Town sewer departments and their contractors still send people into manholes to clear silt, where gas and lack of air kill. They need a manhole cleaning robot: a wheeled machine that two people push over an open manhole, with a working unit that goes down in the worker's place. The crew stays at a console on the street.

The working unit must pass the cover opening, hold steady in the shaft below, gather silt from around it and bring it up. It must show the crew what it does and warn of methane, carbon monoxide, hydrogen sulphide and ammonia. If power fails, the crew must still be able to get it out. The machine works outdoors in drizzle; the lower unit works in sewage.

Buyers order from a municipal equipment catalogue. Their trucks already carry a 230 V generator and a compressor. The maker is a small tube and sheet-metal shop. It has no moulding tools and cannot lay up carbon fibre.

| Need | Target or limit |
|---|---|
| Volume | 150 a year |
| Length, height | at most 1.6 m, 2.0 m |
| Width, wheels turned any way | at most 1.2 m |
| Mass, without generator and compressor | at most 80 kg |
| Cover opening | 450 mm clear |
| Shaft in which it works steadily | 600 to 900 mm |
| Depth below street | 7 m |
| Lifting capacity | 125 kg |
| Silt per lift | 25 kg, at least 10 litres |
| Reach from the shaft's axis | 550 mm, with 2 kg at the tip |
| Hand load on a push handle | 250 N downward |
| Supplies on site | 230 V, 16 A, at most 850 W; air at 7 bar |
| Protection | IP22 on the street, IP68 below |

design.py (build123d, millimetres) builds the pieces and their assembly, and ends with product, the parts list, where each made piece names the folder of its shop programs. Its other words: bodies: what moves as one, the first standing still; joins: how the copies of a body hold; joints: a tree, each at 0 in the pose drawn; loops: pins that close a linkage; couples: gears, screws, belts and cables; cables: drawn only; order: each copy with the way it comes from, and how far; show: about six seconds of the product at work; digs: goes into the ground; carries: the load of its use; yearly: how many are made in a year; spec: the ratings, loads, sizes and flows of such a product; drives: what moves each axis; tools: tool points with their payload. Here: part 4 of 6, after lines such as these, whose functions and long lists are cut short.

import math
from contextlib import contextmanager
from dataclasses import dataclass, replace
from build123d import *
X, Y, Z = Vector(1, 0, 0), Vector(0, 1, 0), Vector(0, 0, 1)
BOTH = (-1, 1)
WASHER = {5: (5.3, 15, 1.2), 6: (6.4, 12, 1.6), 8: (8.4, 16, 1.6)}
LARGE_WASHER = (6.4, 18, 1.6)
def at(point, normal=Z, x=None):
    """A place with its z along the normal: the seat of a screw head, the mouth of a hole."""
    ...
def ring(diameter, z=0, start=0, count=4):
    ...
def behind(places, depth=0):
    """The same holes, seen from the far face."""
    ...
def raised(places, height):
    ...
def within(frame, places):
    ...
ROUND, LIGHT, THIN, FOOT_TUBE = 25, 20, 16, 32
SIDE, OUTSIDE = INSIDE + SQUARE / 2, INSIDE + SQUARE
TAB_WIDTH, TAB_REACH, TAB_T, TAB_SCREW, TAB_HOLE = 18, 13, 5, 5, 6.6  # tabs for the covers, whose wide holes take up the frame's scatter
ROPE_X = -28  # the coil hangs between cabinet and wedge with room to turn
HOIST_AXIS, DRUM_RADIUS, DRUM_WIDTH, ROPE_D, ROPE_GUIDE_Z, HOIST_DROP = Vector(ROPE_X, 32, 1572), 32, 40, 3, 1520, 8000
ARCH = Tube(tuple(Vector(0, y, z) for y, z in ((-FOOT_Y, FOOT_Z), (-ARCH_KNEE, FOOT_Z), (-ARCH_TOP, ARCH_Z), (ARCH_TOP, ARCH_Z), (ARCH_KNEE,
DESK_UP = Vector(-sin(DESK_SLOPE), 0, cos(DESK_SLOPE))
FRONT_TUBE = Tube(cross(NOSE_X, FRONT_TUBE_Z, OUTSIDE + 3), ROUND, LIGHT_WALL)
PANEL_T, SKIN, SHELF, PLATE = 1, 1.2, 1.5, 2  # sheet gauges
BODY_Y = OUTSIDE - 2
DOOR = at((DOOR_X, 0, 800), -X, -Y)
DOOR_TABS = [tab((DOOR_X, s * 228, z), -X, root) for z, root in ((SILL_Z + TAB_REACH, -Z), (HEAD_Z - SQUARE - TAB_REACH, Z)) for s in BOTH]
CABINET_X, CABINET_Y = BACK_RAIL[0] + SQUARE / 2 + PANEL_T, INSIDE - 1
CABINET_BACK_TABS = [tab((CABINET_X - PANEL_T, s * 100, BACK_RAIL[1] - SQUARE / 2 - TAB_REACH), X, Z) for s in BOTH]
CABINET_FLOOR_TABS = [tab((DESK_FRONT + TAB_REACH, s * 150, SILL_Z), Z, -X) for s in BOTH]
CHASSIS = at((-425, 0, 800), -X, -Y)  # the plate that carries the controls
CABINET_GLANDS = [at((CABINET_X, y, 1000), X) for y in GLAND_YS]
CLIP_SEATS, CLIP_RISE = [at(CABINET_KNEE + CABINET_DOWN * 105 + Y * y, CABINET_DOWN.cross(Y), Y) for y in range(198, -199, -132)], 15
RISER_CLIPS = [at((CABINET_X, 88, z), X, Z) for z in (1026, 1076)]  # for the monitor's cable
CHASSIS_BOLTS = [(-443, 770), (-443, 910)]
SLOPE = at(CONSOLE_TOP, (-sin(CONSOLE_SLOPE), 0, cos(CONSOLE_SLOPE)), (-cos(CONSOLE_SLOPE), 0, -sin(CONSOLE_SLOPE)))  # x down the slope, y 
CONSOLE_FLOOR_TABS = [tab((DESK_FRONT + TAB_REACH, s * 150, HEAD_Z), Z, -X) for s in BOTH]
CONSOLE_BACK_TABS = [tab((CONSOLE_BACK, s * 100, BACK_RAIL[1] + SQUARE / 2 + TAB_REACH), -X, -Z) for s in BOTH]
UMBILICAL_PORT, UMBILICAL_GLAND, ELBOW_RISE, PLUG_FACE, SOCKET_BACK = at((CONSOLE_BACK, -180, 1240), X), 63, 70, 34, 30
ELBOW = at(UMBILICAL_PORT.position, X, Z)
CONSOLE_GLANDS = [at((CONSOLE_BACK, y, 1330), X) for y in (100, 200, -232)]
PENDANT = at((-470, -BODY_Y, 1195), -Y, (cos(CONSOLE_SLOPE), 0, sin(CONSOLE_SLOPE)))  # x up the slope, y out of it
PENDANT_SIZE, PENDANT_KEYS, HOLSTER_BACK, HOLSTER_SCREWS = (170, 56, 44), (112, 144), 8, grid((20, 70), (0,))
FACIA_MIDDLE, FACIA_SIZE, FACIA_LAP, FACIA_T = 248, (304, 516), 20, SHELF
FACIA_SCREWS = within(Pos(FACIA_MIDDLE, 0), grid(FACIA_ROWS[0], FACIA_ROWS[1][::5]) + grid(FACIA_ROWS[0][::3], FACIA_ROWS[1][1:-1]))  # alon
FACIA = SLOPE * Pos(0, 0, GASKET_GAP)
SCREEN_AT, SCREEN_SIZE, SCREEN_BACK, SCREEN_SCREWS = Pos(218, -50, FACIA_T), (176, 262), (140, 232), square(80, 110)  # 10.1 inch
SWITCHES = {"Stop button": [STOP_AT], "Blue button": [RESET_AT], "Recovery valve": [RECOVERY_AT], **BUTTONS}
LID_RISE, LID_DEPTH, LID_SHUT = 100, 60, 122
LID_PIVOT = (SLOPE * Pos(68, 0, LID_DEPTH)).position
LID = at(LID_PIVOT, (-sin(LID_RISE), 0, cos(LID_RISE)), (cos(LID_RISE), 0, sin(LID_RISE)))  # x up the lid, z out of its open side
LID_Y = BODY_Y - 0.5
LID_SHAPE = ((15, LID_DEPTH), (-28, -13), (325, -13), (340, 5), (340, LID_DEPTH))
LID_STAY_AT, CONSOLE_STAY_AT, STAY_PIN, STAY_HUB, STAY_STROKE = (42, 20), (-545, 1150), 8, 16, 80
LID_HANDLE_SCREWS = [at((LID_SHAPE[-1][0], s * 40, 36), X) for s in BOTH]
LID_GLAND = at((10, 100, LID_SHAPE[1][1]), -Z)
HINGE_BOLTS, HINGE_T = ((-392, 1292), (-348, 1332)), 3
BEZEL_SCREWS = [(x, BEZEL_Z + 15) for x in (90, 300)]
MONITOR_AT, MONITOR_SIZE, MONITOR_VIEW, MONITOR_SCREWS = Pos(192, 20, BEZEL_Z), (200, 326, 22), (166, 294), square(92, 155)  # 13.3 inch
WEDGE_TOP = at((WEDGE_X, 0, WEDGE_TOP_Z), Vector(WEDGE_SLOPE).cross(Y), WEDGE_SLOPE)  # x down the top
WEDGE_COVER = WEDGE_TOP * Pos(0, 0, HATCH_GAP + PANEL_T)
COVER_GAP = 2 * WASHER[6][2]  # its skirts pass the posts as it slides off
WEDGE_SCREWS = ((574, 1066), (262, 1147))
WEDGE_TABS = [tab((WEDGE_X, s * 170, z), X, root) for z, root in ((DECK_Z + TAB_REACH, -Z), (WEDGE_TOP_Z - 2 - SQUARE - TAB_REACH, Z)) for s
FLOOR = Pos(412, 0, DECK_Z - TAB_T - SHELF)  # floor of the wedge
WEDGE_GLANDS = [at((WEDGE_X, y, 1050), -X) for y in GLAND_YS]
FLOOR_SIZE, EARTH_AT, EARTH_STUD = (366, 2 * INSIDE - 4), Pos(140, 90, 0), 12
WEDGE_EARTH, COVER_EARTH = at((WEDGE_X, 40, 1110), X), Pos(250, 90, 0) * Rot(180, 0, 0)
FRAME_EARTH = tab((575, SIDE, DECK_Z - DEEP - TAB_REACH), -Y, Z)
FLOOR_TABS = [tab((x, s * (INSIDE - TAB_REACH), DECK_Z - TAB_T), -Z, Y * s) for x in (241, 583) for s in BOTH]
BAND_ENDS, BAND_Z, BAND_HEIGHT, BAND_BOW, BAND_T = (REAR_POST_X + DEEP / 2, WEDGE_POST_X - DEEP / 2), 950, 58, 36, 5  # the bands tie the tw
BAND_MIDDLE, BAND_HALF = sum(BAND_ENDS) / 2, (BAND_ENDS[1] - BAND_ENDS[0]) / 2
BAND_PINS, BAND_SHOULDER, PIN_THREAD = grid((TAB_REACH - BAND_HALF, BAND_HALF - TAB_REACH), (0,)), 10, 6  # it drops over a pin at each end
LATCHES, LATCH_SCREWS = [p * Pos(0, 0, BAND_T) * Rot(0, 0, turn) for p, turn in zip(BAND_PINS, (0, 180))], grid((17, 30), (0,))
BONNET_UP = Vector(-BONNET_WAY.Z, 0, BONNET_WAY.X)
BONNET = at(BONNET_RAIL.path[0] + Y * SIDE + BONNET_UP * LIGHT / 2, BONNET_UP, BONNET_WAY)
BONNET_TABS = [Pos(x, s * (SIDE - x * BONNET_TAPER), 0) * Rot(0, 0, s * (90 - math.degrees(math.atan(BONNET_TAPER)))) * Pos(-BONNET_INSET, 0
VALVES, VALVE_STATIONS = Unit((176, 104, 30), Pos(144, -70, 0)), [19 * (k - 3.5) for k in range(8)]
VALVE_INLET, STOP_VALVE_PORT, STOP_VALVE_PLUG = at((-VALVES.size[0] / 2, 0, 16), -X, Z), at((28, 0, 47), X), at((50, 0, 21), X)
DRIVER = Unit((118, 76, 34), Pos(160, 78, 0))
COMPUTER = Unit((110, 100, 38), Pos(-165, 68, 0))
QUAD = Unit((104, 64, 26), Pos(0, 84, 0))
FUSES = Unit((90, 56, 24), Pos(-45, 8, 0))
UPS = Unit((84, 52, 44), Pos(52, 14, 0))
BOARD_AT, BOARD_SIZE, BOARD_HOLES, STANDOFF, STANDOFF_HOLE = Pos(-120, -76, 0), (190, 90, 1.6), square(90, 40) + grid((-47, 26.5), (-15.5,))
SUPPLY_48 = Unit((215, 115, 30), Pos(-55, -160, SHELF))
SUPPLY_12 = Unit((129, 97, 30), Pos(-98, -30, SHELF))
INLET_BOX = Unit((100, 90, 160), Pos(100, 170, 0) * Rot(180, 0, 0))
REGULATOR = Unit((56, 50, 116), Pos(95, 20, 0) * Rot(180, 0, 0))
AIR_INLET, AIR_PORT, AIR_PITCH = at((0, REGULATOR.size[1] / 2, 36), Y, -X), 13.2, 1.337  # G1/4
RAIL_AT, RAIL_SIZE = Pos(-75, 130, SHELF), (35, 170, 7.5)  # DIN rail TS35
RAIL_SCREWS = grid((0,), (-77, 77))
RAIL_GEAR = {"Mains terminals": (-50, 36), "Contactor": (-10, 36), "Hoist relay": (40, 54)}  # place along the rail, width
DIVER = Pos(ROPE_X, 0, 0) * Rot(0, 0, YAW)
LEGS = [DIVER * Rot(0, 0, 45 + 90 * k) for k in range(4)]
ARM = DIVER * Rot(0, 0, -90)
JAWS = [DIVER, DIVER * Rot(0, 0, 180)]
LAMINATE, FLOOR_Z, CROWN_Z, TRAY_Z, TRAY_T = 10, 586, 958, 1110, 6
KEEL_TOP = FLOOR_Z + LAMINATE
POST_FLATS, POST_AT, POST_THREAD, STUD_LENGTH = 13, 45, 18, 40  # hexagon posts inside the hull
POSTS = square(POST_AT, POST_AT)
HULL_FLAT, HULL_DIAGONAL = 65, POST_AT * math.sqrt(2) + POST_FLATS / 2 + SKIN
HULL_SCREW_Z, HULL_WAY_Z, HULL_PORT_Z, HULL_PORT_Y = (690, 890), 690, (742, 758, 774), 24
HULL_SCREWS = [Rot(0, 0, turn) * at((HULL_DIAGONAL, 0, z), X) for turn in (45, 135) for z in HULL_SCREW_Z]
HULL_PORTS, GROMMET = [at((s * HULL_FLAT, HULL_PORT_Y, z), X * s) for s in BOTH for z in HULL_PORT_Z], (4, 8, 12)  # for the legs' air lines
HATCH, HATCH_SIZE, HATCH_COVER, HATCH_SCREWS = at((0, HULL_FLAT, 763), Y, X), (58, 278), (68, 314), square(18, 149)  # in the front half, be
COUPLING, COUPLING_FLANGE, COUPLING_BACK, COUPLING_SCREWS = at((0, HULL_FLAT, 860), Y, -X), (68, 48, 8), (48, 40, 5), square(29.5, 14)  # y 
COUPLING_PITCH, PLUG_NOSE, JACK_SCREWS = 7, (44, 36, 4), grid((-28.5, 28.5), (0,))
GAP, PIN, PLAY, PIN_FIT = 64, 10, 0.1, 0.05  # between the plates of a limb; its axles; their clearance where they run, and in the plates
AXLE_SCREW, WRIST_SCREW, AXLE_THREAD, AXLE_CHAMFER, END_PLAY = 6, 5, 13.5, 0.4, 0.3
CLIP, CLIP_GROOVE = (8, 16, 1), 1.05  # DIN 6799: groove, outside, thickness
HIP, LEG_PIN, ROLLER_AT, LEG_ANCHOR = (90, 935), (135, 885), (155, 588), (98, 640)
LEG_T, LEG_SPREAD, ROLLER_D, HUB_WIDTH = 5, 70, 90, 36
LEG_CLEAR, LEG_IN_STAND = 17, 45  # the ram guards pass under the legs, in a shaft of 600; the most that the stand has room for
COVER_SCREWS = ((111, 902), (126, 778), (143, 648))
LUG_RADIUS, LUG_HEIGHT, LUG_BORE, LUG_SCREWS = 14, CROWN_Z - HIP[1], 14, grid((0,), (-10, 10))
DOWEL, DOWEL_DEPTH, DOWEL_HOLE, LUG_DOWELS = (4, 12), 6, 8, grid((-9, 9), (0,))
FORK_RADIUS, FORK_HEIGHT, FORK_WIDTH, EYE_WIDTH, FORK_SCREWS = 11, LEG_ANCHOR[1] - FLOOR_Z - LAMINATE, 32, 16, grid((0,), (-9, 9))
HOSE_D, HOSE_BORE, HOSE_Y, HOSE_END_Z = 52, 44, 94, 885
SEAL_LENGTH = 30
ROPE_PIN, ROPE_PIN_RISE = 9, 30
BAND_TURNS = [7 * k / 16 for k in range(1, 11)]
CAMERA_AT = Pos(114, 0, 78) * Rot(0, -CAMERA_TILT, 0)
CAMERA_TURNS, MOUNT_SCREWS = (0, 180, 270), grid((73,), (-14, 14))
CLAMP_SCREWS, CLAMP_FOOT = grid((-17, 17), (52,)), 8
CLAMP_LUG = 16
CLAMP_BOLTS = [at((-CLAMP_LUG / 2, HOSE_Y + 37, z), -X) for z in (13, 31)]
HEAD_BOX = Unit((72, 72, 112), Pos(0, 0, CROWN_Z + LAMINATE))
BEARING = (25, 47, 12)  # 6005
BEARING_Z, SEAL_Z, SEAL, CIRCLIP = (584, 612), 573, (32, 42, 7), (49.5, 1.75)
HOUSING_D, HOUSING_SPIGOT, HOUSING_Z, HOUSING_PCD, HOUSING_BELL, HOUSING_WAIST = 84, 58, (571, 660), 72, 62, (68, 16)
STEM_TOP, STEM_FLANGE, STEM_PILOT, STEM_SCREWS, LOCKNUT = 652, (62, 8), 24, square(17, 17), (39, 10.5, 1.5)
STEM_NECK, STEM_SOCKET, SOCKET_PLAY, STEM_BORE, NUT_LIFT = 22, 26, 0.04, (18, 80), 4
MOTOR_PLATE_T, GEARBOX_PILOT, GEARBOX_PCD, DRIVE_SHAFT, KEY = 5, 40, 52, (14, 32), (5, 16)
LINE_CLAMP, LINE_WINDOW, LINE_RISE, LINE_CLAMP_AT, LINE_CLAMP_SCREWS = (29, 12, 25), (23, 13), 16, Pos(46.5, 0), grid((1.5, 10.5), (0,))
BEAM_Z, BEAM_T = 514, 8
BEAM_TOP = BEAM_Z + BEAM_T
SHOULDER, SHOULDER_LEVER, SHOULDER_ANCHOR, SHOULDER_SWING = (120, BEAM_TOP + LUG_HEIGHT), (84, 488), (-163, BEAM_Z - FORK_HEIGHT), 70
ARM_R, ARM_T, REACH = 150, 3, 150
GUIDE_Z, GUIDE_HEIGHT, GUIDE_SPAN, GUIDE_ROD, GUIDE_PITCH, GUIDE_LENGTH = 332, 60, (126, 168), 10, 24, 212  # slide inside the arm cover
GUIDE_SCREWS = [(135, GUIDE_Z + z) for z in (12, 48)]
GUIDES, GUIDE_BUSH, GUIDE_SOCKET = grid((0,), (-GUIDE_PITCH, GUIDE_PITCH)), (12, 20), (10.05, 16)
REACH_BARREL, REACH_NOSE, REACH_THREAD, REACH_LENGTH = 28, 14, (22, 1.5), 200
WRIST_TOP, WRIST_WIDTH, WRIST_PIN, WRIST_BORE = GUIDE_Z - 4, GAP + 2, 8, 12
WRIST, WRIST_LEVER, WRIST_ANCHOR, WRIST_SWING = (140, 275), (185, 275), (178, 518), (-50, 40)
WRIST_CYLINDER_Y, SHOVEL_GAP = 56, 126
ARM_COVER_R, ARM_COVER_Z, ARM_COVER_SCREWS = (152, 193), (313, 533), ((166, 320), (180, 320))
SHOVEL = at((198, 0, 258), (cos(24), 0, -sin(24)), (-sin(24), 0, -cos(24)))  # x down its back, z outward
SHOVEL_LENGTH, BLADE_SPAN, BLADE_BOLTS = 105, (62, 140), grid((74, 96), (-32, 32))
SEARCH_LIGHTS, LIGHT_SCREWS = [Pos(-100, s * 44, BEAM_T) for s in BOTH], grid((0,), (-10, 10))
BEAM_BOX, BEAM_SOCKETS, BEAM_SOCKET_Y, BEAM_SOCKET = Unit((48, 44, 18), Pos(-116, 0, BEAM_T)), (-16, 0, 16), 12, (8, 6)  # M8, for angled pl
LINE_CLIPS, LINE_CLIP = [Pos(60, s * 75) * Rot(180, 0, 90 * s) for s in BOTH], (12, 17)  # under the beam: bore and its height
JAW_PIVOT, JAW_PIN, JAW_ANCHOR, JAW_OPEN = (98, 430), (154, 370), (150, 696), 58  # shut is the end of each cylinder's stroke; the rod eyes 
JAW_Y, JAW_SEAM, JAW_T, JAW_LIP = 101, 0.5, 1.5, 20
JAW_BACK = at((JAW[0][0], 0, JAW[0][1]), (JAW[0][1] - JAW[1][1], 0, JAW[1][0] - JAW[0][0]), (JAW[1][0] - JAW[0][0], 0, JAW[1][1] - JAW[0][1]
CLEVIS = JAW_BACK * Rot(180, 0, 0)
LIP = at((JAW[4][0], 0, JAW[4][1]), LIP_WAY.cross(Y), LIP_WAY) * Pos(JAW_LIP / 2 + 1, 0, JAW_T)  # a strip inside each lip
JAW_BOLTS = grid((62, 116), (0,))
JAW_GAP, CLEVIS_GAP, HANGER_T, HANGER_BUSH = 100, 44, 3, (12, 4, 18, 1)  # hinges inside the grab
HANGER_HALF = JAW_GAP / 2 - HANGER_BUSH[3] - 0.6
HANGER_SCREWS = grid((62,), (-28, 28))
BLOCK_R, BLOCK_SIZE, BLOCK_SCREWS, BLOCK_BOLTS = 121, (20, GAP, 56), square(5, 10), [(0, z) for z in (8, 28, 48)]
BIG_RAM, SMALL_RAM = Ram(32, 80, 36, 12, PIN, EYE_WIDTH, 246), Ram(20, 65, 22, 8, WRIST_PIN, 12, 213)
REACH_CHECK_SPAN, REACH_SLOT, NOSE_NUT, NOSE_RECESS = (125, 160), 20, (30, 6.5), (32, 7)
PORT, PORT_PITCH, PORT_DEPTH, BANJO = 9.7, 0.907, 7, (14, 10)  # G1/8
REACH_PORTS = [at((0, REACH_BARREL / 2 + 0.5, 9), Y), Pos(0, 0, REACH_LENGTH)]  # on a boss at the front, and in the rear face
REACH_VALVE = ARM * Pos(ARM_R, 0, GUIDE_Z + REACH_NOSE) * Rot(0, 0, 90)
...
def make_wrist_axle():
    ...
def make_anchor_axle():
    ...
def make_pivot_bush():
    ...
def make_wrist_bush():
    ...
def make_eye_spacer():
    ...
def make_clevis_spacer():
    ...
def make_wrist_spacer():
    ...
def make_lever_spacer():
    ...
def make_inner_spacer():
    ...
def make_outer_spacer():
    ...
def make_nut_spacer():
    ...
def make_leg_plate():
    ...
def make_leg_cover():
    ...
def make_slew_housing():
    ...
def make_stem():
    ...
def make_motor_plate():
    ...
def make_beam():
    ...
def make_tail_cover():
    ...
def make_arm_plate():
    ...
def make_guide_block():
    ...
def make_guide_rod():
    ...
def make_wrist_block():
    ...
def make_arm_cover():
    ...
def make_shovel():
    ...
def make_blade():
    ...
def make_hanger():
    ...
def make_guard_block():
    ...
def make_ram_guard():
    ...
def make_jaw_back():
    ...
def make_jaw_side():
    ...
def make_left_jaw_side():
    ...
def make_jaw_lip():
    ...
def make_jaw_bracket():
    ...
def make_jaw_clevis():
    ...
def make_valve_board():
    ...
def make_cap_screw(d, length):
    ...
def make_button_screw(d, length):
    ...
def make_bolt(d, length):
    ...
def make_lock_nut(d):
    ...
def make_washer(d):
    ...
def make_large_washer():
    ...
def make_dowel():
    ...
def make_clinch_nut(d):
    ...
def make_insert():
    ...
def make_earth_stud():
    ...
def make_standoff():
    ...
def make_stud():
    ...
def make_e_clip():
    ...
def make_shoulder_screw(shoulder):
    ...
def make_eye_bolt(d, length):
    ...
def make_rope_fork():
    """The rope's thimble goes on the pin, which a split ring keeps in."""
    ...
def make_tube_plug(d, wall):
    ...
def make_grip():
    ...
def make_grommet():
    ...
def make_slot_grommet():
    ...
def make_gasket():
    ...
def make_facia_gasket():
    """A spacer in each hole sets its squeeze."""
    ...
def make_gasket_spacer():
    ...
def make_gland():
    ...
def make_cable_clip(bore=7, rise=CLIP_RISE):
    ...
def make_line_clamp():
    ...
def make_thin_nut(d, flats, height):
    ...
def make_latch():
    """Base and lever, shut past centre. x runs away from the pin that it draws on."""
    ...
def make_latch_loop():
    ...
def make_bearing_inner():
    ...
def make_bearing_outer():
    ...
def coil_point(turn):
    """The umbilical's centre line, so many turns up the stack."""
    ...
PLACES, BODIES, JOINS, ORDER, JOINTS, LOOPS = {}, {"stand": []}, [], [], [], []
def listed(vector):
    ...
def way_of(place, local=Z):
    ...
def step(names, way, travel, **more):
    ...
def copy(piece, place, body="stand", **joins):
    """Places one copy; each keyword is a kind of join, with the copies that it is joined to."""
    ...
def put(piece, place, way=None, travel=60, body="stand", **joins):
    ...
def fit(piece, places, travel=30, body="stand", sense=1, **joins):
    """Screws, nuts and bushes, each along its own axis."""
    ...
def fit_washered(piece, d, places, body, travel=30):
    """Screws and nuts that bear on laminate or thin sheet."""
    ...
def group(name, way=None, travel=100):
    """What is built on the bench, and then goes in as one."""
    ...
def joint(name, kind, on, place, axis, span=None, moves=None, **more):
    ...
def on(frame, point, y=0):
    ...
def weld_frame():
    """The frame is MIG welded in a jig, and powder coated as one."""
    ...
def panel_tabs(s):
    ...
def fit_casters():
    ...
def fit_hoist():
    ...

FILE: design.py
def welded_box(wrap, walls, half, frame=Pos(), body="stand", nuts=None, t=SKIN):
    """A folded sheet gets its clinch nuts, and then an end wall TIG welded on each side."""
    sheet = put(wrap, frame, body=body)
    if nuts:
        fit(*nuts, body=body, press=sheet)
    return [put(wall, frame * place, way_of(frame, Y * s), body=body, weld=sheet) for s, wall, place in zip(BOTH, walls, pair(half - t, t))]


def reach_in(piece, places, out, body="stand", lift=20):
    """Nuts inside a box: off their seats, and out by these moves."""
    for place in places:
        put(piece, place, [way_of(place) * lift, *out], body=body)


def mount(piece, unit, frame, t=SHELF, body="stand", screw="Button screw M4x10"):
    name = put(piece, frame * unit.place, way_of(frame * unit.place), body=body)
    fit(screw, within(frame * unit.place, behind(unit.feet, t)), body=body)
    return name


def glands(places, t=SKIN):
    fit("Cable gland", places)
    fit("Gland nut", behind(places, t))


def earth_stud(place, sheet, t):
    """Pressed in flush from outside, and masked; the nut clamps the lead's ring."""
    fit("Earth stud", [place], sense=-1, press=sheet)
    fit("Lock nut M5", raised([place], t))


def fit_cabinet():
    with group("cabinet", [X * 45, Z * -160, X * 265, Y * -600]):
        welded_box("Cabinet", ["Cabinet side"] * 2, CABINET_Y, t=PANEL_T)
        glands(CABINET_GLANDS, PANEL_T)
        fit("Cable clip", behind(CLIP_SEATS + RISER_CLIPS, PANEL_T))
        fit("Button screw M4x8", CLIP_SEATS + RISER_CLIPS)
    fit("Button screw M5x8", raised(CABINET_BACK_TABS + CABINET_FLOOR_TABS, PANEL_T))
    with group("controls", -X, 220):
        chassis = put("Chassis", CHASSIS)
        fit("Clinch nut M5", behind(flanks(CHASSIS_BOLTS, CABINET_Y - PANEL_T), SHELF), press=chassis)
        fit("Standoff M3x10", within(CHASSIS * BOARD_AT, raised(BOARD_HOLES, -SHELF)), sense=-1, press=chassis)
        board = CHASSIS * BOARD_AT * Pos(0, 0, STANDOFF - SHELF)
        put("Valve board", board, way_of(board))
        fit("Cap screw M3x6", within(board, raised(BOARD_HOLES, BOARD_SIZE[2])))
        with group("valves", way_of(CHASSIS), 60):
            put("Valve island", CHASSIS * VALVES.place)
            fit("Stop valve", [CHASSIS * VALVES.place * VALVE_INLET])
        fit("Button screw M4x10", within(CHASSIS * VALVES.place, behind(VALVES.feet, SHELF)))
        for piece, unit in (("Stepper driver", DRIVER), ("Computer", COMPUTER), ("Video combiner", QUAD), ("Fuse block", FUSES), ("Standby supply", UPS)):
            mount(piece, unit, CHASSIS)
    fit("Button screw M5x8", flanks(CHASSIS_BOLTS, CABINET_Y))
    put("Door", DOOR, -X)
    fit("Button screw M5x8", raised(DOOR_TABS, PANEL_T))
    for s, place in zip(BOTH, pair(OUTSIDE, PANEL_T)):
        put("Side panel", place, Y * s)
        fit("Button screw M5x8", raised(panel_tabs(s), PANEL_T))


def fit_wedge():
    with group("wedge", -Y, 600):
        welded_box("Wedge", ["Wedge side"] * 2, BODY_Y, nuts=("Clinch nut M5", raised(WEDGE_TABS, PANEL_T)))
        earth_stud(WEDGE_EARTH, "Wedge-1", PANEL_T)
        seats = flanks(WEDGE_SCREWS, BODY_Y)
        for k in range(2):
            fit("Clinch nut M6", behind(seats[2 * k:2 * k + 2], SKIN), press=f"Wedge side-{k + 1}")
        fit("Hatch gasket", [WEDGE_TOP], glue="Wedge-1")
    fit("Button screw M5x10", behind(WEDGE_TABS, TAB_T))
    reach_in("Cable gland", WEDGE_GLANDS, [X * -100])
    reach_in("Gland nut", behind(WEDGE_GLANDS, PANEL_T), [Z * -200], lift=80)
    with group("mains gear", [Z * -180, X * -400, Y * -600]):
        floor = put("Wedge floor", FLOOR)
        fit("Clinch nut M4", within(FLOOR * RAIL_AT, behind(RAIL_SCREWS, SHELF)), press=floor)
        earth_stud(FLOOR * EARTH_AT, floor, SHELF)
        for piece, unit in (("Supply 48 V", SUPPLY_48), ("Supply 12 V", SUPPLY_12), ("Inlet box", INLET_BOX)):
            mount(piece, unit, FLOOR)
        with group("air unit", -Z, 60):
            put("Filter regulator", FLOOR * REGULATOR.place)
            fit("Dump valve", [FLOOR * REGULATOR.place * AIR_INLET])
        fit("Button screw M4x10", within(FLOOR * REGULATOR.place, behind(REGULATOR.feet, SHELF)))
        rail = put("DIN rail", FLOOR * RAIL_AT, Z)
        fit("Button screw M4x10", within(FLOOR * RAIL_AT, raised(RAIL_SCREWS, 1)))
        for piece, (y, _) in RAIL_GEAR.items():
            put(piece, FLOOR * RAIL_AT * Pos(0, y, 0), Z, snap=rail)
    reach_in("Button screw M5x8", raised(FLOOR_TABS, SHELF), [Z * -80])
    inlet = FLOOR * INLET_BOX.place * at((0, -INLET_BOX.size[1] / 2, 112), -Y, -X)
    step([copy("Mains inlet", inlet), copy("Inlet cap", inlet)], Y, 60)
    put("Breaker", FLOOR * INLET_BOX.place * at((INLET_BOX.size[0] / 2, 0, 105), X, Z), X, 20)
    fit("Button screw M5x8", [FRAME_EARTH], 12)
    for k in range(2):
        fit("Washer M6", raised(seats, k * WASHER[6][2]))
    with group("wedge cover", [way_of(WEDGE_COVER) * 3.5, way_of(WEDGE_COVER, X) * -132, way_of(WEDGE_COVER) * 68, Y * -620]):
        earth_stud(WEDGE_COVER * COVER_EARTH, put("Wedge cover", WEDGE_COVER), PANEL_T)
    fit("Button screw M6x12", raised(seats, COVER_GAP + PANEL_T))
    put("Bonnet", BONNET, BONNET_UP)
    fit("Button screw M5x8", within(BONNET, raised(BONNET_TABS, PANEL_T)))

def fit_console():
    with group("console", [DESK_UP * 60, X * -300]):
        walls = welded_box("Console", ("Holster side", "Console side"), BODY_Y, nuts=("Clinch nut M4", within(SLOPE, behind(FACIA_SCREWS, SKIN))))
        for wall, seat in zip(walls, behind(flanks([CONSOLE_STAY_AT], BODY_Y), SKIN)):
            fit("Stay doubler", [seat], weld=wall)
        fit("Facia gasket", [SLOPE], glue="Console-1")
        fit("Gasket spacer", within(SLOPE, FACIA_SCREWS))
        glands(CONSOLE_GLANDS)
        put("Holster", PENDANT, -Y)
        fit("Button screw M4x8", within(PENDANT, behind(HOLSTER_SCREWS, SKIN)))
        put("Umbilical socket", ELBOW, X)
        fit("Fitting nut", behind([UMBILICAL_PORT], SKIN))
        for s, place in zip(BOTH, pair(BODY_Y, HINGE_T)):
            put("Hinge plate", place, Y * s)
        fit("Button screw M5x12", flanks(HINGE_BOLTS, BODY_Y + HINGE_T))
        fit("Lock nut M5", behind(flanks(HINGE_BOLTS, BODY_Y), SKIN))
    fit("Button screw M5x8", raised(CONSOLE_FLOOR_TABS + CONSOLE_BACK_TABS, SKIN))
    lid_mouth = [way_of(LID, X) * 120, way_of(LID) * 200]
    with group("lid", Z, 60):
        welded_box("Lid", ["Lid side"] * 2, LID_Y, LID, "lid")
        for k, (s, place) in enumerate(zip(BOTH, pair(LID_Y - SKIN - PLATE, PLATE)), 1):
            put("Lid doubler", LID * place, way_of(LID, Y * -s), 20, "lid", weld=f"Lid side-{k}")
        put("Lid handle", LID * at((LID_SHAPE[-1][0], 0, 36), X, -Z), way_of(LID, X), body="lid")
        fit("Button screw M4x10", within(LID, behind(LID_HANDLE_SCREWS, SKIN)), body="lid")
        fit("Cable gland", [LID * LID_GLAND], body="lid")
        reach_in("Gland nut", behind([LID * LID_GLAND], SKIN), lid_mouth, "lid", 10)
    fit("Shoulder screw 8x4", within(LID, flanks([(0, 0)], LID_Y)), body="lid")
    reach_in("Lock nut M6", within(LID, behind(flanks([(0, 0)], LID_Y), SKIN + PLATE)), lid_mouth, "lid")
    joint("lid", "hinge", "stand", Pos(LID_PIVOT), -Y, (0, LID_SHUT), holds_by=["Stay tube-1", "Stay rod-1"])
    for k, s in enumerate(BOTH, 1):
        foot, top = Vector(CONSOLE_STAY_AT[0], s * BODY_Y, CONSOLE_STAY_AT[1]), on(LID, LID_STAY_AT, s * BODY_Y).position
        way = (top - foot).normalized()
        tube, rod = (at(p, way, way.cross(Y * s)) for p in (foot, top))
        step([copy(piece, place, body) for part, place, body in (("Stay tube", tube, f"stay {k}"), ("Stay rod", rod, f"stay rod {k}")) for piece in (part, "Stay bush")], Y * s, 30)
        joint(f"stay {k}", "hinge", "stand", tube, Y)
        joint(f"stay rod {k}", "slide", f"stay {k}", rod, way, (-STAY_STROKE, 0))
        LOOPS.append({"between": [f"stay rod {k}", "lid"], "at": listed(top), "axis": listed(Y)})
    for body, seats, mouth in (("stand", flanks([CONSOLE_STAY_AT], BODY_Y), [way_of(SLOPE) * 150]), ("lid", within(LID, flanks([LID_STAY_AT], LID_Y)), lid_mouth)):
        fit("Shoulder screw 8x16", seats, body=body)
        reach_in("Lock nut M6", behind(seats, SKIN + PLATE), mouth, body, 80)
    with group("monitor", way_of(LID), 70):
        bezel = put("Bezel", LID, body="lid")
        fit("Clinch nut M4", within(LID, behind(flanks(BEZEL_SCREWS, LID_Y - SKIN), SKIN)), body="lid", press=bezel)
        put("Monitor", LID * MONITOR_AT, -way_of(LID), body="lid")
        fit("Button screw M4x8", within(LID * MONITOR_AT, raised(MONITOR_SCREWS, SKIN)), body="lid")
    fit("Button screw M4x8", within(LID, flanks(BEZEL_SCREWS, LID_Y)), body="lid")
    with group("facia", way_of(SLOPE), 65):
        put("Facia", FACIA)
        put("Touch screen", FACIA * SCREEN_AT, way_of(SLOPE))
        fit("Button screw M4x8", within(FACIA * SCREEN_AT, behind(SCREEN_SCREWS, FACIA_T)))
        for piece, spots in SWITCHES.items():
            fit(piece, within(FACIA, raised(flat(spots), FACIA_T)), 70)
            fit("Button nut", within(FACIA, behind(flat(spots))), 70)
    fit("Button screw M4x8", within(FACIA, raised(FACIA_SCREWS, FACIA_T)))
    put("Umbilical fitting", ELBOW, [X * 70, Y * -260])
    keys = [copy("Pendant key", PENDANT * at((x, PENDANT_SIZE[1] / 2, HOLSTER_BACK + PENDANT_SIZE[2] / 2), Y)) for x in PENDANT_KEYS]
    step([copy("Pendant", PENDANT, rests="Holster-1"), *keys], [way_of(PENDANT, X) * 92, Y * -80], 0)


def fit_bands():
    """Each band drops over its two pins, and a toggle latch at each end draws on the pin behind its head."""
    for s in BOTH:
        band = at((BAND_MIDDLE, s * OUTSIDE, BAND_Z), Y * s, X * -s)
        fit("Shoulder screw 8x10", within(band, BAND_PINS))
        put("Side band", band, [Z * 40, Y * s * 80])
        for latch in within(band, LATCHES):
            step([copy("Latch", latch), copy("Latch loop", latch)], [way_of(latch, X) * -3, Y * s * 40], 0)
            fit("Button screw M4x10", within(latch, behind(LATCH_SCREWS, BAND_T)))


def axle(piece, frame, point, body, way=1):
    return put(piece, on(frame, point) * Rot(90, 0, 0), way_of(frame, Y * way), AXLES[piece] + 2, body)


def axle_ends(piece, frame, points, body, screw="Button screw M6x12"):
    seats = within(frame, flanks(points, AXLES[piece] / 2))
    fit("Large washer M6", seats, 14, body)
    fit(screw, raised(seats, LARGE_WASHER[2]), 14, body)


def spacers(piece, frame, point, inner, body, way):
    """On each side of an eye, before its axle goes in."""
    step([copy(piece, place, body) for place in within(frame, flanks([point], inner + END_PLAY / 2))], way, 60)


def ram_places(frame, tail, tip, y=0, flip=1):
    a, b = on(frame, tail, y).position, on(frame, tip, y).position
    way = (b - a).normalized()
    return [at(p, way, way_of(frame, Y * flip).cross(way)) for p in (a, b)]


def ram(name, size, kind, frame, tail, tip, fixed, moved, way, travel=60, y=0, flip=1):
    """A cylinder swings on its tail pin, and its rod closes the loop."""
    barrel_at, rod_at = ram_places(frame, tail, tip, y, flip)
    out = (rod_at.position - barrel_at.position).length - size.shut
    parts = [copy(f"{kind} barrel", barrel_at, f"{name} barrel"), copy(f"{kind} rod", rod_at, f"{name} rod")]
    step(parts + [copy(f"{kind} bush", barrel_at, f"{name} barrel"), copy(f"{kind} bush", rod_at, f"{name} rod")], way, travel)
    BARRELS[name] = barrel_at
    joint(f"{name} barrel", "hinge", fixed, barrel_at, way_of(frame, Y))
    joint(f"{name} rod", "slide", f"{name} barrel", rod_at, way_of(rod_at), (round(-out, 1), round(size.stroke - out, 1)))
    LOOPS.append({"between": [f"{name} rod", moved], "at": listed(rod_at.position), "axis": listed(way_of(frame, Y))})
    return parts


def fork_pin(frame, point, body):
    seat = on(frame, point, FORK_WIDTH / 2) * Rot(-90, 0, 0)
    fit("Fork pin", [seat], 40, body)
    clip = seat * Pos(0, 0, -FORK_WIDTH - END_PLAY - CLIP[2]) * Rot(0, 0, 180)
    put("E-clip", clip, -way_of(clip, X), 20, body, snap=f"Fork pin-{len(PLACES['Fork pin'])}")


def line_clamp(face, t, body):
    fit("Line clamp", [face * LINE_CLAMP_AT], body=body)
    fit("Cap screw M4x16", within(face * LINE_CLAMP_AT, behind(LINE_CLAMP_SCREWS, t)), body=body)


def build_body():
    def height(z):
        return DIVER * Pos(0, 0, z)
    housing = put("Slew housing", height(KEEL_TOP), body="diver")
    fit("Shaft seal", [height(SEAL_Z)], 90, "diver", press=housing)
    for k, z in enumerate(BEARING_Z):
        if k:
            put("Outer spacer", height(BEARING_Z[0] + BEARING[2]), Z, 90, "diver")
            put("Inner spacer", height(BEARING_Z[0] + BEARING[2]), Z, 90, "slew")
        step([copy("Bearing outer ring", height(z), "diver", press=housing), copy("Bearing inner ring", height(z), "slew")], Z, 90)
    put("Circlip", height(BEARING_Z[1] + BEARING[2]), Z, 50, "diver", snap=housing)
    put("Keel plate", height(FLOOR_Z), -Z, 40, "diver")
    fit("Cap screw M5x20", within(height(FLOOR_Z), behind(ring(HOUSING_PCD, start=45))), body="diver")
    line_clamp(height(FLOOR_Z) * Rot(180, 0, -90), LAMINATE, "diver")
    put("Stem", ARM * Pos(0, 0, BEAM_TOP), -Z, 140, "slew", press=["Bearing inner ring-1", "Bearing inner ring-2"])
    fit("Nut spacer", [height(BEARING_Z[1] + BEARING[2])], 50, "slew")
    fit("Stem nut", [height(BEARING_Z[1] + BEARING[2] + NUT_LIFT)], 50, "slew")
    face = height(HOUSING_Z[1] + MOTOR_PLATE_T)
    with group("slew motor", Z, 50):  # both faces of the motor plate are bedded in flange sealant
        step([copy("Slew motor", face, "diver"), copy("Slew motor shaft", ARM * Pos(0, 0, HOUSING_Z[1] + MOTOR_PLATE_T), "slew")], None, 0)
        put("Motor plate", height(HOUSING_Z[1]), -Z, 40, "diver")
        fit("Cap screw M5x12", within(face, behind(ring(GEARBOX_PCD, start=45), MOTOR_PLATE_T)), body="diver")
    fit("Cap screw M5x16", within(face, ring(HOUSING_PCD)), body="diver")
    joint("slew", "hinge", "diver", face, Z, (-180, 180), after=LEGS_SPREAD)
    fit("Body post", [height(KEEL_TOP) * p * Rot(0, 0, math.degrees(math.atan2(p.position.Y, p.position.X)) - 90) for p in POSTS], body="diver")
    fit_washered("Cap screw M8x25", 8, within(height(FLOOR_Z), behind(POSTS)), "diver")
    for piece, turn in (("Rear hull", 0), ("Front hull", 180)):
        half = DIVER * Rot(0, 0, turn)
        with group(piece.lower(), way_of(half, Y), 80):
            hull = put(piece, half * Pos(0, 0, KEEL_TOP), body="diver")
            fit("Grommet", within(half, HULL_PORTS), body="diver", snap=hull)
            if turn:
                fit("Clinch nut M4", within(half * HATCH, behind(HATCH_SCREWS, SKIN)), body="diver", press=hull)
            else:
                fit("Slot grommet", [half * at((0, HULL_FLAT, HULL_WAY_Z), Y, X)], body="diver", snap=hull)
                fit("Hull socket", [half * COUPLING], body="diver")
                fit("Button screw M4x8", within(half * COUPLING, behind(COUPLING_SCREWS, SKIN)), body="diver")
        fit("Button screw M4x10", within(half, HULL_SCREWS), body="diver")
    crown = height(CROWN_Z + LAMINATE)
    fit("Stud M8x40", within(crown, raised(POSTS, (STUD_LENGTH - LAMINATE) / 2)), body="diver")
    with group("crown", Z, 40):
        put("Crown plate", height(CROWN_Z), body="diver")
        mount("Head box", HEAD_BOX, DIVER, LAMINATE, "diver", "Cap screw M4x16")
        put("Hose clamp", crown, Z, body="diver")
        fit("Cap screw M6x30", within(crown, raised(CLAMP_SCREWS, CLAMP_FOOT)), 40, "diver")
        fit_washered("Lock nut M6", 6, within(crown, behind(CLAMP_SCREWS, LAMINATE)), "diver")
        for turn in CAMERA_TURNS:
            frame = crown * Rot(0, 0, turn)
            with group(f"camera {turn}", Z):
                put("Camera mount", frame, body="diver")
                fit("Camera", [frame * CAMERA_AT], 60, "diver", -1)
                fit("Cap screw M5x10", [frame * CAMERA_AT * Pos(0, 0, PLATE)], body="diver")
            fit("Cap screw M5x20", within(frame, raised(MOUNT_SCREWS, PLATE)), body="diver")
            fit_washered("Lock nut M5", 5, within(frame, behind(MOUNT_SCREWS, LAMINATE)), "diver")
    for frame in LEGS:
        with group(f"hip {len(PLACES.get('Lug', [])) + 1}", way_of(frame, X), 40):
            bushed_lug(on(frame, HIP), "diver")
        fit("Cap screw M5x20", within(on(frame, (HIP[0], CROWN_Z + LAMINATE)), LUG_SCREWS), body="diver")
        put("Fork", on(frame, LEG_ANCHOR), way_of(frame, X), body="diver")
        fit("Cap screw M5x20", within(on(frame, (LEG_ANCHOR[0], FLOOR_Z)), behind(FORK_SCREWS)), body="diver")


def bushed_lug(place, body):
    lug = put("Lug", place, body=body)
    fit("Pivot bush", within(place, flanks([(0, 0)], HUB_WIDTH / 2)), body=body, press=lug)
    return lug


def shut_hull():
    """All lines are laid and plugged through the hatch before its cover goes on. The cover slips up between two hips."""
    hatch = DIVER * Rot(0, 0, 180) * HATCH
    put("Hatch cover", hatch, [way_of(hatch) * 5, Z * -42, way_of(hatch) * 200], body="diver")
    fit("Button screw M4x8", within(hatch, raised(HATCH_SCREWS, PANEL_T)), body="diver")


def fit_umbilical():
    """Its plug goes on the hull's socket from outside; the clamp on the crown holds the hose above it."""
    plug, tail, clamp = DIVER * COUPLING, DIVER * Pos(0, HOSE_Y, HOSE_END_Z), DIVER * Pos(0, 0, CROWN_Z + LAMINATE)
    step([copy("Hull plug", plug, "diver"), copy("Umbilical seal", tail, "diver")], way_of(plug), 80)
    fit("Cap screw M4x16", within(plug, raised(JACK_SCREWS, COUPLING_FLANGE[2] + CLAMP_FOOT)), body="diver")
    step([copy("Umbilical", DIVER, "diver", clamp="Hose clamp-1", press="Umbilical seal-1")], None, 0, in_place="wound")
    bands = [DIVER * at(coil_point(turn), coil_point(turn + 0.01) - coil_point(turn - 0.01)) for turn in BAND_TURNS] + [tail * Pos(0, 0, SEAL_LENGTH / 2)]
    step([copy("Hose band", place, "diver", tie="Umbilical-1") for place in bands], None, 0, in_place="tied")
    fit("Cap screw M5x25", within(clamp, CLAMP_BOLTS), body="diver")
    fit("Lock nut M5", within(clamp, behind(CLAMP_BOLTS, CLAMP_LUG)), 12, "diver")


def build_legs():
    for k, frame in enumerate(LEGS, 1):
        leg, out = f"leg {k}", way_of(frame, X)
        RAMS[leg] = ram(leg, BIG_RAM, "Cylinder", frame, LEG_ANCHOR, LEG_PIN, "diver", leg, out, flip=(-1) ** k)  # its valve block faces the hull's side
        fork_pin(frame, LEG_ANCHOR, "diver")
        spacers("Eye spacer", frame, LEG_PIN, EYE_WIDTH / 2, leg, out)
        with group(leg, out, 120):
            roller, tyre = (copy(piece, on(frame, ROLLER_AT) * Rot(90, 0, 0), f"roller {k}") for piece in ("Roller hub", "Roller tyre"))
            step([roller, tyre], None, 0)
            fit("Pivot bush", within(frame, flanks([ROLLER_AT], HUB_WIDTH / 2)), body=f"roller {k}", press=roller)
            axle("Axle", frame, ROLLER_AT, leg)
            for s, place in zip(BOTH, pair(GAP / 2, LEG_T)):
                with group(f"{leg} plate {s + 1}", way_of(frame, Y * s), 60):
                    seats = [at((x, s * GAP / 2, z), Y * -s) for x, z in COVER_SCREWS]
                    fit("Threaded insert", within(frame, seats), body=leg, press=put("Leg plate", on(frame, HIP) * place, body=leg))
            axle_ends("Axle", frame, [ROLLER_AT], leg, "Cap screw M6x12")
            put("Leg cover", on(frame, HIP), out, 100, leg)
            fit("Button screw M4x8", within(frame, flanks(COVER_SCREWS, GAP / 2 + LEG_T + PANEL_T)), body=leg)
        for point, screw in ((HIP, "Button screw M6x12"), (LEG_PIN, "Cap screw M6x12")):
            axle("Axle", frame, point, leg)
            axle_ends("Axle", frame, [point], leg, screw)
        joint(leg, "hinge", "diver", on(frame, HIP), way_of(frame, -Y), (0, LEG_SPREAD), after=IN_MANHOLE)
        joint(f"roller {k}", "hinge", leg, on(frame, ROLLER_AT), way_of(frame, Y))


def build_beam():
    top, under = ARM * Pos(0, 0, BEAM_TOP), ARM * Pos(0, 0, BEAM_Z)
    with group("beam", -Z, 80):
        put("Beam", under, body="slew")
        with group("shoulder lug", Z):
            lug = bushed_lug(on(ARM, SHOULDER) * Rot(180, 0, 0), "slew")
            fit("Dowel 4x12", within(top * Pos(SHOULDER[0], 0), behind(LUG_DOWELS, -DOWEL_DEPTH)), body="slew", press=lug)
        fit("Button screw M5x16", within(under * Pos(SHOULDER[0], 0), behind(LUG_SCREWS)), body="slew")
        put("Fork", on(ARM, SHOULDER_ANCHOR) * Rot(180, 0, 0), -Z, body="slew")
        put("Tail cover", top * Pos(SHOULDER_ANCHOR[0], 0), Z, body="slew")
        fit("Cap screw M5x20", within(top * Pos(SHOULDER_ANCHOR[0], 0, PLATE), FORK_SCREWS), body="slew")
        fit("Search light", within(under, SEARCH_LIGHTS), body="slew")
        fit("Cap screw M4x16", behind([under * light * p for light in SEARCH_LIGHTS for p in LIGHT_SCREWS], BEAM_T), body="slew")
        mount("Beam box", BEAM_BOX, under, BEAM_T, "slew", "Cap screw M4x16")
        line_clamp(top, BEAM_T, "slew")
        fit("Line clip", within(under, LINE_CLIPS), body="slew")
        fit("Cap screw M4x16", within(under, behind(LINE_CLIPS, BEAM_T)), body="slew")
        for frame in JAWS:
            with group(f"hanger {len(PLACES.get('Hanger', [])) + 1}", -Z):
                hanger = put("Hanger", frame * Pos(0, 0, BEAM_Z), body="slew")
                fit("Hanger bush", within(frame, flanks([JAW_PIVOT], HANGER_HALF)), body="slew", press=hanger)
            fit("Cap screw M6x20", within(frame, raised(HANGER_SCREWS, BEAM_TOP)), body="slew")
            fit("Lock nut M6", within(frame, behind(HANGER_SCREWS, HANGER_T - BEAM_Z)), body="slew")
            put("Guard block", on(frame, (BLOCK_R, BEAM_TOP)), Z, body="slew")
            fit("Cap screw M5x20", within(on(frame, (BLOCK_R, BEAM_Z)), behind(BLOCK_SCREWS)), body="slew")
    fit("Button screw M6x16", within(under, behind(STEM_SCREWS)), body="slew")


def build_arm():
    out, across_ = way_of(ARM, X), way_of(ARM, Y)
    guide, wrist = on(ARM, (ARM_R, GUIDE_Z)), on(ARM, (ARM_R, WRIST_TOP))
    RAMS["shoulder"] = ram("shoulder", BIG_RAM, "Cylinder", ARM, SHOULDER_ANCHOR, SHOULDER_LEVER, "slew", "upper arm", -Z)
    fork_pin(ARM, SHOULDER_ANCHOR, "slew")
    with group("arm", out, 120):
        guide_block = put("Guide block", guide, body="upper arm")
        fit("Guide bush", within(guide, raised(GUIDES, GUIDE_HEIGHT - GUIDE_BUSH[1])), body="upper arm", press=guide_block)
        fit("Guide bush", within(guide, GUIDES), sense=-1, body="upper arm", press=guide_block)
        RAMS["reach"] = [copy("Reach barrel", REACH_VALVE, "upper arm"), copy("Reach rod", wrist, "forearm")]
        step(RAMS["reach"], Z, 90)
        fit("Nose nut", behind([guide * Pos(0, 0, NOSE_RECESS[1])]), body="upper arm")  # the barrel is turned until its port faces the slot, and then locked
        put("Reach valve", REACH_VALVE, Z, REACH_LENGTH, "upper arm", clamp=RAMS["reach"][0])
        fit("Banjo bolt", within(REACH_VALVE, raised(REACH_PORTS, BANJO[1])), body="upper arm")
        for s, place in zip(BOTH, pair(GAP / 2, ARM_T)):
            put("Arm plate", on(ARM, SHOULDER) * place, across_ * s, body="upper arm")
        fit("Button screw M5x12", within(ARM, flanks(GUIDE_SCREWS, GAP / 2 + ARM_T)), body="upper arm")
        with group("wrist block", -Z, 230):
            wrist_block = put("Wrist block", wrist, body="forearm")
            fit("Guide rod", within(wrist, GUIDES), body="forearm", glue=wrist_block)  # retaining compound; the rods take bending only
            fit("Wrist bush", within(ARM, flanks([WRIST], WRIST_WIDTH / 2)), body="forearm", press=wrist_block)
        put("Arm cover", wrist, out, body="forearm")
        fit("Button screw M4x10", within(ARM, flanks(ARM_COVER_SCREWS, WRIST_WIDTH / 2 + PLATE)), body="forearm")
        anchor = axle("Anchor axle", ARM, WRIST_ANCHOR, "forearm")
        fit("Wrist spacer", within(ARM, flanks([WRIST_ANCHOR], WRIST_WIDTH / 2 + PLATE + END_PLAY / 2)), 70, "forearm", press=anchor)
        for k, s in enumerate(BOTH, 1):
            RAMS[f"wrist {k}"] = ram(f"wrist {k}", SMALL_RAM, "Wrist cylinder", ARM, WRIST_ANCHOR, WRIST_LEVER, "forearm", "shovel", across_ * s, y=s * WRIST_CYLINDER_Y, flip=s)
        fit_washered("Button screw M5x12", 5, within(ARM, flanks([WRIST_ANCHOR], SHOVEL_GAP / 2)), "forearm")
        for place in within(ARM, flanks([WRIST_LEVER], END_PLAY / 2)):
            put("Lever spacer", place, out, body="shovel")
        with group("shovel", -Z, 120):
            put("Shovel", ARM * SHOVEL, body="shovel")
            put("Blade", ARM * SHOVEL, out, body="shovel")
            fit("Button screw M5x12", within(ARM * SHOVEL, raised(BLADE_BOLTS, PLATE)), body="shovel")
            fit("Lock nut M5", within(ARM * SHOVEL, behind(BLADE_BOLTS, PLATE)), body="shovel")
        for point in (WRIST, WRIST_LEVER):
            axle("Wrist axle", ARM, point, "shovel")
        fit_washered("Cap screw M5x12", 5, within(ARM, flanks([WRIST, WRIST_LEVER], AXLES["Wrist axle"] / 2)), "shovel")
    spacers("Eye spacer", ARM, SHOULDER_LEVER, EYE_WIDTH / 2, "upper arm", -Z)
    for point in (SHOULDER, SHOULDER_LEVER):
        axle("Arm axle", ARM, point, "upper arm")
    axle_ends("Arm axle", ARM, [SHOULDER, SHOULDER_LEVER], "upper arm")
    joint("shoulder", "hinge", "slew", on(ARM, SHOULDER), -across_, (0, SHOULDER_SWING), "upper arm", after=LEGS_SPREAD)
    joint("reach", "slide", "upper arm", wrist, -Z, (0, REACH), "forearm", after={**LEGS_SPREAD, "shoulder": 50})
    joint("wrist", "hinge", "forearm", on(ARM, WRIST), -across_, WRIST_SWING, "shovel", after={**LEGS_SPREAD, "shoulder": 50})


def build_grab():
    for k, (frame, flip) in enumerate(zip(JAWS, BOTH), 1):
        jaw, out, back = f"jaw {k}", way_of(frame, X), frame * JAW_BACK
        with group(f"jaw bracket {k}", out, 40):
            bracket = put("Jaw bracket", back * Pos(0, 0, -JAW_T), body=jaw)
            fit("Clinch nut M6", within(back, behind(JAW_BOLTS, JAW_T + PLATE)), body=jaw, press=bracket)
        axle("Jaw axle", frame, JAW_PIVOT, jaw, -flip)
        axle_ends("Jaw axle", frame, [JAW_PIVOT], jaw)
        with group(jaw, out, 160):
            shell = put("Jaw back", frame, body=jaw)
            for s, wall in zip(BOTH, ("Left jaw side", "Jaw side")):
                put(wall, frame, way_of(frame, Y * s), body=jaw, weld=shell)
            fit("Jaw lip", [frame * LIP], body=jaw, weld=shell)
        put("Jaw clevis", frame * CLEVIS, out, body=jaw)
        fit("Button screw M6x12", within(back, raised(JAW_BOLTS, PLATE)), body=jaw)
        with group(f"jaw cylinder {k}", out, 110):
            RAMS[jaw] = ram(jaw, BIG_RAM, "Cylinder", frame, JAW_ANCHOR, JAW_PIN, "slew", jaw, None, flip=flip)
            put("Ram guard", on(frame, (BLOCK_R, BEAM_TOP)), out, 110, "slew")
            spacers("Eye spacer", frame, JAW_ANCHOR, EYE_WIDTH / 2, "slew", -out)
            axle("Guard axle", frame, JAW_ANCHOR, "slew")
            axle_ends("Guard axle", frame, [JAW_ANCHOR], "slew")
        fit("Button screw M5x12", within(on(frame, (BLOCK_R, BEAM_TOP)), flanks(BLOCK_BOLTS, GAP / 2 + PLATE)), 14, "slew")
        spacers("Clevis spacer", frame, JAW_PIN, EYE_WIDTH / 2, jaw, out)
        axle("Clevis axle", frame, JAW_PIN, jaw)
        axle_ends("Clevis axle", frame, [JAW_PIN], jaw, "Cap screw M6x12")
        joint(jaw, "hinge", "slew", on(frame, JAW_PIVOT), way_of(frame, -Y), (0, JAW_OPEN))


def build_head():
    crown, tray_top = DIVER * Pos(0, 0, CROWN_Z + LAMINATE), DIVER * Pos(0, 0, TRAY_Z + TRAY_T)
    fit("Tray post", within(crown, POSTS), body="diver")
    with group("tray", Z):
        put("Coil tray", DIVER * Pos(0, 0, TRAY_Z), body="diver")
        fit("Rope fork", [tray_top], body="diver")
        fit("Lock nut M10", behind([tray_top], TRAY_T), body="diver")
    fit("Cap screw M8x20", within(tray_top, POSTS), body="diver")


# The computer frees slew and arm once all four legs are past LEG_CLEAR. Below the stand it also wants each leg stalled short of its stroke's end,
# which means that it presses on the wall: so in shafts of 600 to 950. In a wider chamber it reports "not braced", and works only the grab.
# It folds the legs only with the slew at a quarter turn.
LEGS_SPREAD = {f"leg {k}": LEG_CLEAR for k in range(1, 5)}
IN_MANHOLE = {"drum": 2700}  # the legs open fully only below the stand
RAMS, BARRELS = {}, {}
weld_frame()
fit_casters()
fit_hoist()
fit_cabinet()
fit_wedge()
fit_console()
with group("diving unit", [Z * -100, Y * -700]):
    build_body()
    build_beam()
    build_legs()
    build_arm()
    build_grab()
    build_head()
    shut_hull()
fit_umbilical()
fit_bands()
ROPE_TOP, ROPE_EYE = Vector(ROPE_X, 0, ROPE_GUIDE_Z), Vector(ROPE_X, 0, TRAY_Z + TRAY_T + ROPE_PIN_RISE + ROPE_PIN / 2)
JOINTS.insert(0, {"name": "hoist", "type": "cord", "on": "stand", "moves": "diver", "at": listed(ROPE_TOP), "axis": [0, 0, -1], "range": [0, HOIST_DROP]})


def copies(piece, shape):
    return [place * shape for place in PLACES[piece]]


if __name__ == "__main__":
    assembly = Compound(children=[
        *copies("Foot arch", make_foot_arch()),  # Foot arch
        *copies("Saddle", make_saddle()),  # Saddle
        *copies("Foot prop", make_foot_prop()),  # Foot prop
        *copies("Console leg", make_console_leg()),  # Console leg
        *copies("Wedge leg", make_wedge_leg()),  # Wedge leg
        *copies("Side hoop", make_side_hoop()),  # Side hoop
        *copies("Rear post", make_rear_post()),  # Rear post
        *copies("Desk rail", make_desk_rail()),  # Desk rail
        *copies("Front post", make_front_post()),  # Front post
        *copies("Sill", make_sill()),  # Sill
        *copies("Cross rail", make_cross_rail()),  # Cross rail
        *copies("Low rail", make_low_rail()),  # Low rail
        *copies("Wedge post", make_wedge_post()),  # Wedge post
        *copies("Deck rail", make_deck_rail()),  # Deck rail
        *copies("Front tube", make_front_tube()),  # Front tube
        *copies("Diagonal", make_diagonal()),  # Diagonal
        *copies("Right knee brace", make_right_knee_brace()),  # Right knee brace
        *copies("Left knee brace", make_left_knee_brace()),  # Left knee brace
        *copies("Cage tube", make_cage_tube()),  # Cage tube
        *copies("Right strut", make_right_strut()),  # Right strut
        *copies("Left strut", make_left_strut()),  # Left strut
        *copies("Hoist beam", make_hoist_beam()),  # Hoist beam
        *copies("Hoist guard", make_hoist_guard()),  # Hoist guard
        *copies("Guard rung", make_guard_rung()),  # Guard rung
        *copies("Brow bar", make_brow_bar()),  # Brow bar
        *copies("Bull bar", make_bull_bar()),  # Bull bar
        *copies("Right bonnet rail", make_right_bonnet_rail()),  # Right bonnet rail
        *copies("Left bonnet rail", make_left_bonnet_rail()),  # Left bonnet rail
        *copies("Right handlebar", make_right_handlebar()),  # Right handlebar
        *copies("Left handlebar", make_left_handlebar()),  # Left handlebar
        *copies("Lifting peg", make_lifting_peg()),  # Lifting peg
        *copies("Desk handle", make_desk_handle()),  # Desk handle
        *copies("Hose hook", make_hose_hook()),  # Hose hook
        *copies("Rail loop", make_rail_loop()),  # Rail loop
        *copies("Crush sleeve", make_crush_sleeve()),  # Crush sleeve
        *copies("Sign rod", make_sign_rod()),  # Sign rod
        *copies("Sign", make_sign()),  # Sign
        *copies("Apron", make_apron()),  # Apron
        *copies("Gusset", make_gusset()),  # Gusset
        *copies("Skid", make_skid()),  # Skid
        *copies("Post cap", make_post_cap()),  # Post cap
        *copies("Sill cap", make_sill_cap()),  # Sill cap

        *copies("Caster plate", make_caster_plate()),  # Caster plate
        *copies("Tab", make_tab()),  # Tab
        *copies("Plain tab", make_plain_tab()),  # Plain tab
        *copies("Pin tab", make_pin_tab()),  # Pin tab
        *copies("Side panel", make_side_panel()),  # Side panel
        *copies("Door", make_door()),  # Door
        *copies("Cabinet", make_cabinet()),  # Cabinet
        *copies("Cabinet side", make_cabinet_side()),  # Cabinet side
        *copies("Console", make_console()),  # Console
        *copies("Console side", make_console_side()),  # Console side
        *copies("Holster side", make_holster_side()),  # Holster side
        *copies("Hinge plate", make_hinge_plate()),  # Hinge plate
        *copies("Lid", make_lid()),  # Lid
        *copies("Lid side", make_lid_side()),  # Lid side
        *copies("Wedge", make_wedge()),  # Wedge
        *copies("Wedge side", make_wedge_side()),  # Wedge side
        *copies("Wedge cover", make_wedge_cover()),  # Wedge cover
        *copies("Bonnet", make_bonnet()),  # Bonnet
        *copies("Leg cover", make_leg_cover()),  # Leg cover
        *copies("Arm cover", make_arm_cover()),  # Arm cover
        *copies("Ram guard", make_ram_guard()),  # Ram guard
        *copies("Tail cover", make_tail_cover()),  # Tail cover
        *copies("Hose hanger", make_hose_hanger()),  # Hose hanger
        *copies("Facia", make_facia()),  # Facia
        *copies("Bezel", make_bezel()),  # Bezel
        *copies("Wedge floor", make_wedge_floor()),  # Wedge floor
        *copies("Side band", make_side_band()),  # Side band
        *copies("Roof", make_roof()),  # Roof
        *copies("Front hull", make_front_hull()),  # Front hull
        *copies("Rear hull", make_rear_hull()),  # Rear hull
        *copies("Hatch cover", make_hatch_cover()),  # Hatch cover
        *copies("Camera mount", make_camera_mount()),  # Camera mount
        *copies("Lid doubler", make_lid_doubler()),  # Lid doubler
        *copies("Stay doubler", make_stay_doubler()),  # Stay doubler
        *copies("Chassis", make_chassis()),  # Chassis
        *copies("Crown plate", make_crown_plate()),  # Crown plate
        *copies("Keel plate", make_keel_plate()),  # Keel plate
        *copies("Leg plate", make_leg_plate()),  # Leg plate
        *copies("Body post", make_body_post()),  # Body post
        *copies("Tray post", make_tray_post()),  # Tray post
        *copies("Coil tray", make_coil_tray()),  # Coil tray
        *copies("Lug", make_lug()),  # Lug
        *copies("Slew housing", make_slew_housing()),  # Slew housing
        *copies("Motor plate", make_motor_plate()),  # Motor plate
        *copies("Beam", make_beam()),  # Beam
        *copies("Arm plate", make_arm_plate()),  # Arm plate
        *copies("Guide block", make_guide_block()),  # Guide block
        *copies("Guard block", make_guard_block()),  # Guard block
        *copies("Fork", make_fork()),  # Fork
        *copies("Wrist block", make_wrist_block()),  # Wrist block
        *copies("Fork pin", make_fork_pin()),  # Fork pin
        *copies("Axle", make_axle()),  # Axle
        *copies("Arm axle", make_arm_axle()),  # Arm axle
        *copies("Guard axle", make_guard_axle()),  # Guard axle
        *copies("Clevis axle", make_clevis_axle()),  # Clevis axle
        *copies("Jaw axle", make_jaw_axle()),  # Jaw axle
        *copies("Wrist axle", make_wrist_axle()),  # Wrist axle
        *copies("Anchor axle", make_anchor_axle()),  # Anchor axle
        *copies("Stem", make_stem()),  # Stem
        *copies("Inner spacer", make_inner_spacer()),  # Inner spacer
        *copies("Outer spacer", make_outer_spacer()),  # Outer spacer
        *copies("Nut spacer", make_nut_spacer()),  # Nut spacer
        *copies("Jaw bracket", make_jaw_bracket()),  # Jaw bracket
        *copies("Guide rod", make_guide_rod()),  # Guide rod
        *copies("Pivot bush", make_pivot_bush()),  # Pivot bush
        *copies("Wrist bush", make_wrist_bush()),  # Wrist bush
        *copies("Eye spacer", make_eye_spacer()),  # Eye spacer
        *copies("Clevis spacer", make_clevis_spacer()),  # Clevis spacer
        *copies("Wrist spacer", make_wrist_spacer()),  # Wrist spacer
        *copies("Lever spacer", make_lever_spacer()),  # Lever spacer
        *copies("Shovel", make_shovel()),  # Shovel
        *copies("Blade", make_blade()),  # Blade
        *copies("Hanger", make_hanger()),  # Hanger
        *copies("Jaw back", make_jaw_back()),  # Jaw back
        *copies("Jaw side", make_jaw_side()),  # Jaw side
        *copies("Left jaw side", make_left_jaw_side()),  # Left jaw side
        *copies("Jaw lip", make_jaw_lip()),  # Jaw lip
        *copies("Jaw clevis", make_jaw_clevis()),  # Jaw clevis
        *copies("Valve board", make_valve_board()),  # Valve board
        *copies("Cap screw M3x6", make_cap_screw(3, 6)),  # Cap screw M3x6
        *copies("Cap screw M4x16", make_cap_screw(4, 16)),  # Cap screw M4x16
        *copies("Cap screw M5x10", make_cap_screw(5, 10)),  # Cap screw M5x10
        *copies("Cap screw M5x12", make_cap_screw(5, 12)),  # Cap screw M5x12
        *copies("Cap screw M5x16", make_cap_screw(5, 16)),  # Cap screw M5x16
        *copies("Cap screw M5x20", make_cap_screw(5, 20)),  # Cap screw M5x20
        *copies("Cap screw M5x25", make_cap_screw(5, 25)),  # Cap screw M5x25
        *copies("Cap screw M6x12", make_cap_screw(6, 12)),  # Cap screw M6x12
        *copies("Cap screw M6x20", make_cap_screw(6, 20)),  # Cap screw M6x20
        *copies("Cap screw M6x30", make_cap_screw(6, 30)),  # Cap screw M6x30
        *copies("Cap screw M8x20", make_cap_screw(8, 20)),  # Cap screw M8x20
        *copies("Cap screw M8x25", make_cap_screw(8, 25)),  # Cap screw M8x25
        *copies("Button screw M4x8", make_button_screw(4, 8)),  # Button screw M4x8
        *copies("Button screw M4x10", make_button_screw(4, 10)),  # Button screw M4x10
        *copies("Button screw M5x8", make_button_screw(5, 8)),  # Button screw M5x8
        *copies("Button screw M5x10", make_button_screw(5, 10)),  # Button screw M5x10
        *copies("Button screw M5x12", make_button_screw(5, 12)),  # Button screw M5x12
        *copies("Button screw M5x16", make_button_screw(5, 16)),  # Button screw M5x16
        *copies("Button screw M6x12", make_button_screw(6, 12)),  # Button screw M6x12
        *copies("Button screw M6x16", make_button_screw(6, 16)),  # Button screw M6x16
        *copies("Bolt M8x40", make_bolt(8, 40)),  # Bolt M8x40
        *copies("Bolt M8x45", make_bolt(8, 45)),  # Bolt M8x45
        *copies("Bolt M10x20", make_bolt(10, 20)),  # Bolt M10x20
        *copies("Lock nut M5", make_lock_nut(5)),  # Lock nut M5
        *copies("Lock nut M6", make_lock_nut(6)),  # Lock nut M6
        *copies("Lock nut M8", make_lock_nut(8)),  # Lock nut M8
        *copies("Lock nut M10", make_lock_nut(10)),  # Lock nut M10
        *copies("Clinch nut M4", make_clinch_nut(4)),  # Clinch nut M4
        *copies("Clinch nut M5", make_clinch_nut(5)),  # Clinch nut M5
        *copies("Clinch nut M6", make_clinch_nut(6)),  # Clinch nut M6
        *copies("Washer M6", make_washer(6)),  # Washer M6
        *copies("Washer M8", make_washer(8)),  # Washer M8
        *copies("Earth stud", make_earth_stud()),  # Earth stud
        *copies("Standoff M3x10", make_standoff()),  # Standoff M3x10
        *copies("Stud M8x40", make_stud()),  # Stud M8x40
        *copies("Dowel 4x12", make_dowel()),  # Dowel 4x12
        *copies("E-clip", make_e_clip()),  # E-clip
        *copies("Bearing inner ring", make_bearing_inner()),  # Bearing inner ring
        *copies("Bearing outer ring", make_bearing_outer()),  # Bearing outer ring
        *copies("Shoulder screw 8x4", make_shoulder_screw(4)),  # Shoulder screw 8x4
        *copies("Shoulder screw 8x10", make_shoulder_screw(BAND_SHOULDER)),  # Shoulder screw 8x10
        *copies("Shoulder screw 8x16", make_shoulder_screw(STAY_HUB)),  # Shoulder screw 8x16
        *copies("Eye bolt M8", make_eye_bolt(8, 36)),  # Eye bolt M8
        *copies("Rope fork", make_rope_fork()),  # Rope fork
        *copies("Washer M5", make_washer(5)),  # Washer M5
        *copies("Large washer M6", make_large_washer()),  # Large washer M6
        *copies("Threaded insert", make_insert()),  # Threaded insert
        *copies("Slot grommet", make_slot_grommet()),  # Slot grommet
        *copies("Hatch gasket", make_gasket()),  # Hatch gasket
        *copies("Facia gasket", make_facia_gasket()),  # Facia gasket
        *copies("Gasket spacer", make_gasket_spacer()),  # Gasket spacer
        *copies("Foot plug", make_tube_plug(FOOT_TUBE, ARCH.wall)),  # Foot plug
        *copies("Tube plug", make_tube_plug(ROUND, FRONT_TUBE.wall)),  # Tube plug
        *copies("Grip", make_grip()),  # Grip
        *copies("Grommet", make_grommet()),  # Grommet
        *copies("Cable clip", make_cable_clip()),  # Cable clip
        *copies("Line clip", make_cable_clip(*LINE_CLIP)),  # Line clip
        *copies("Line clamp", make_line_clamp()),  # Line clamp
        *copies("Cable gland", make_gland()),  # Cable gland
        *copies("Gland nut", make_thin_nut(16, 22, 5)),  # Gland nut
        *copies("Latch", make_latch()),  # Latch
        *copies("Latch loop", make_latch_loop()),  # Latch loop
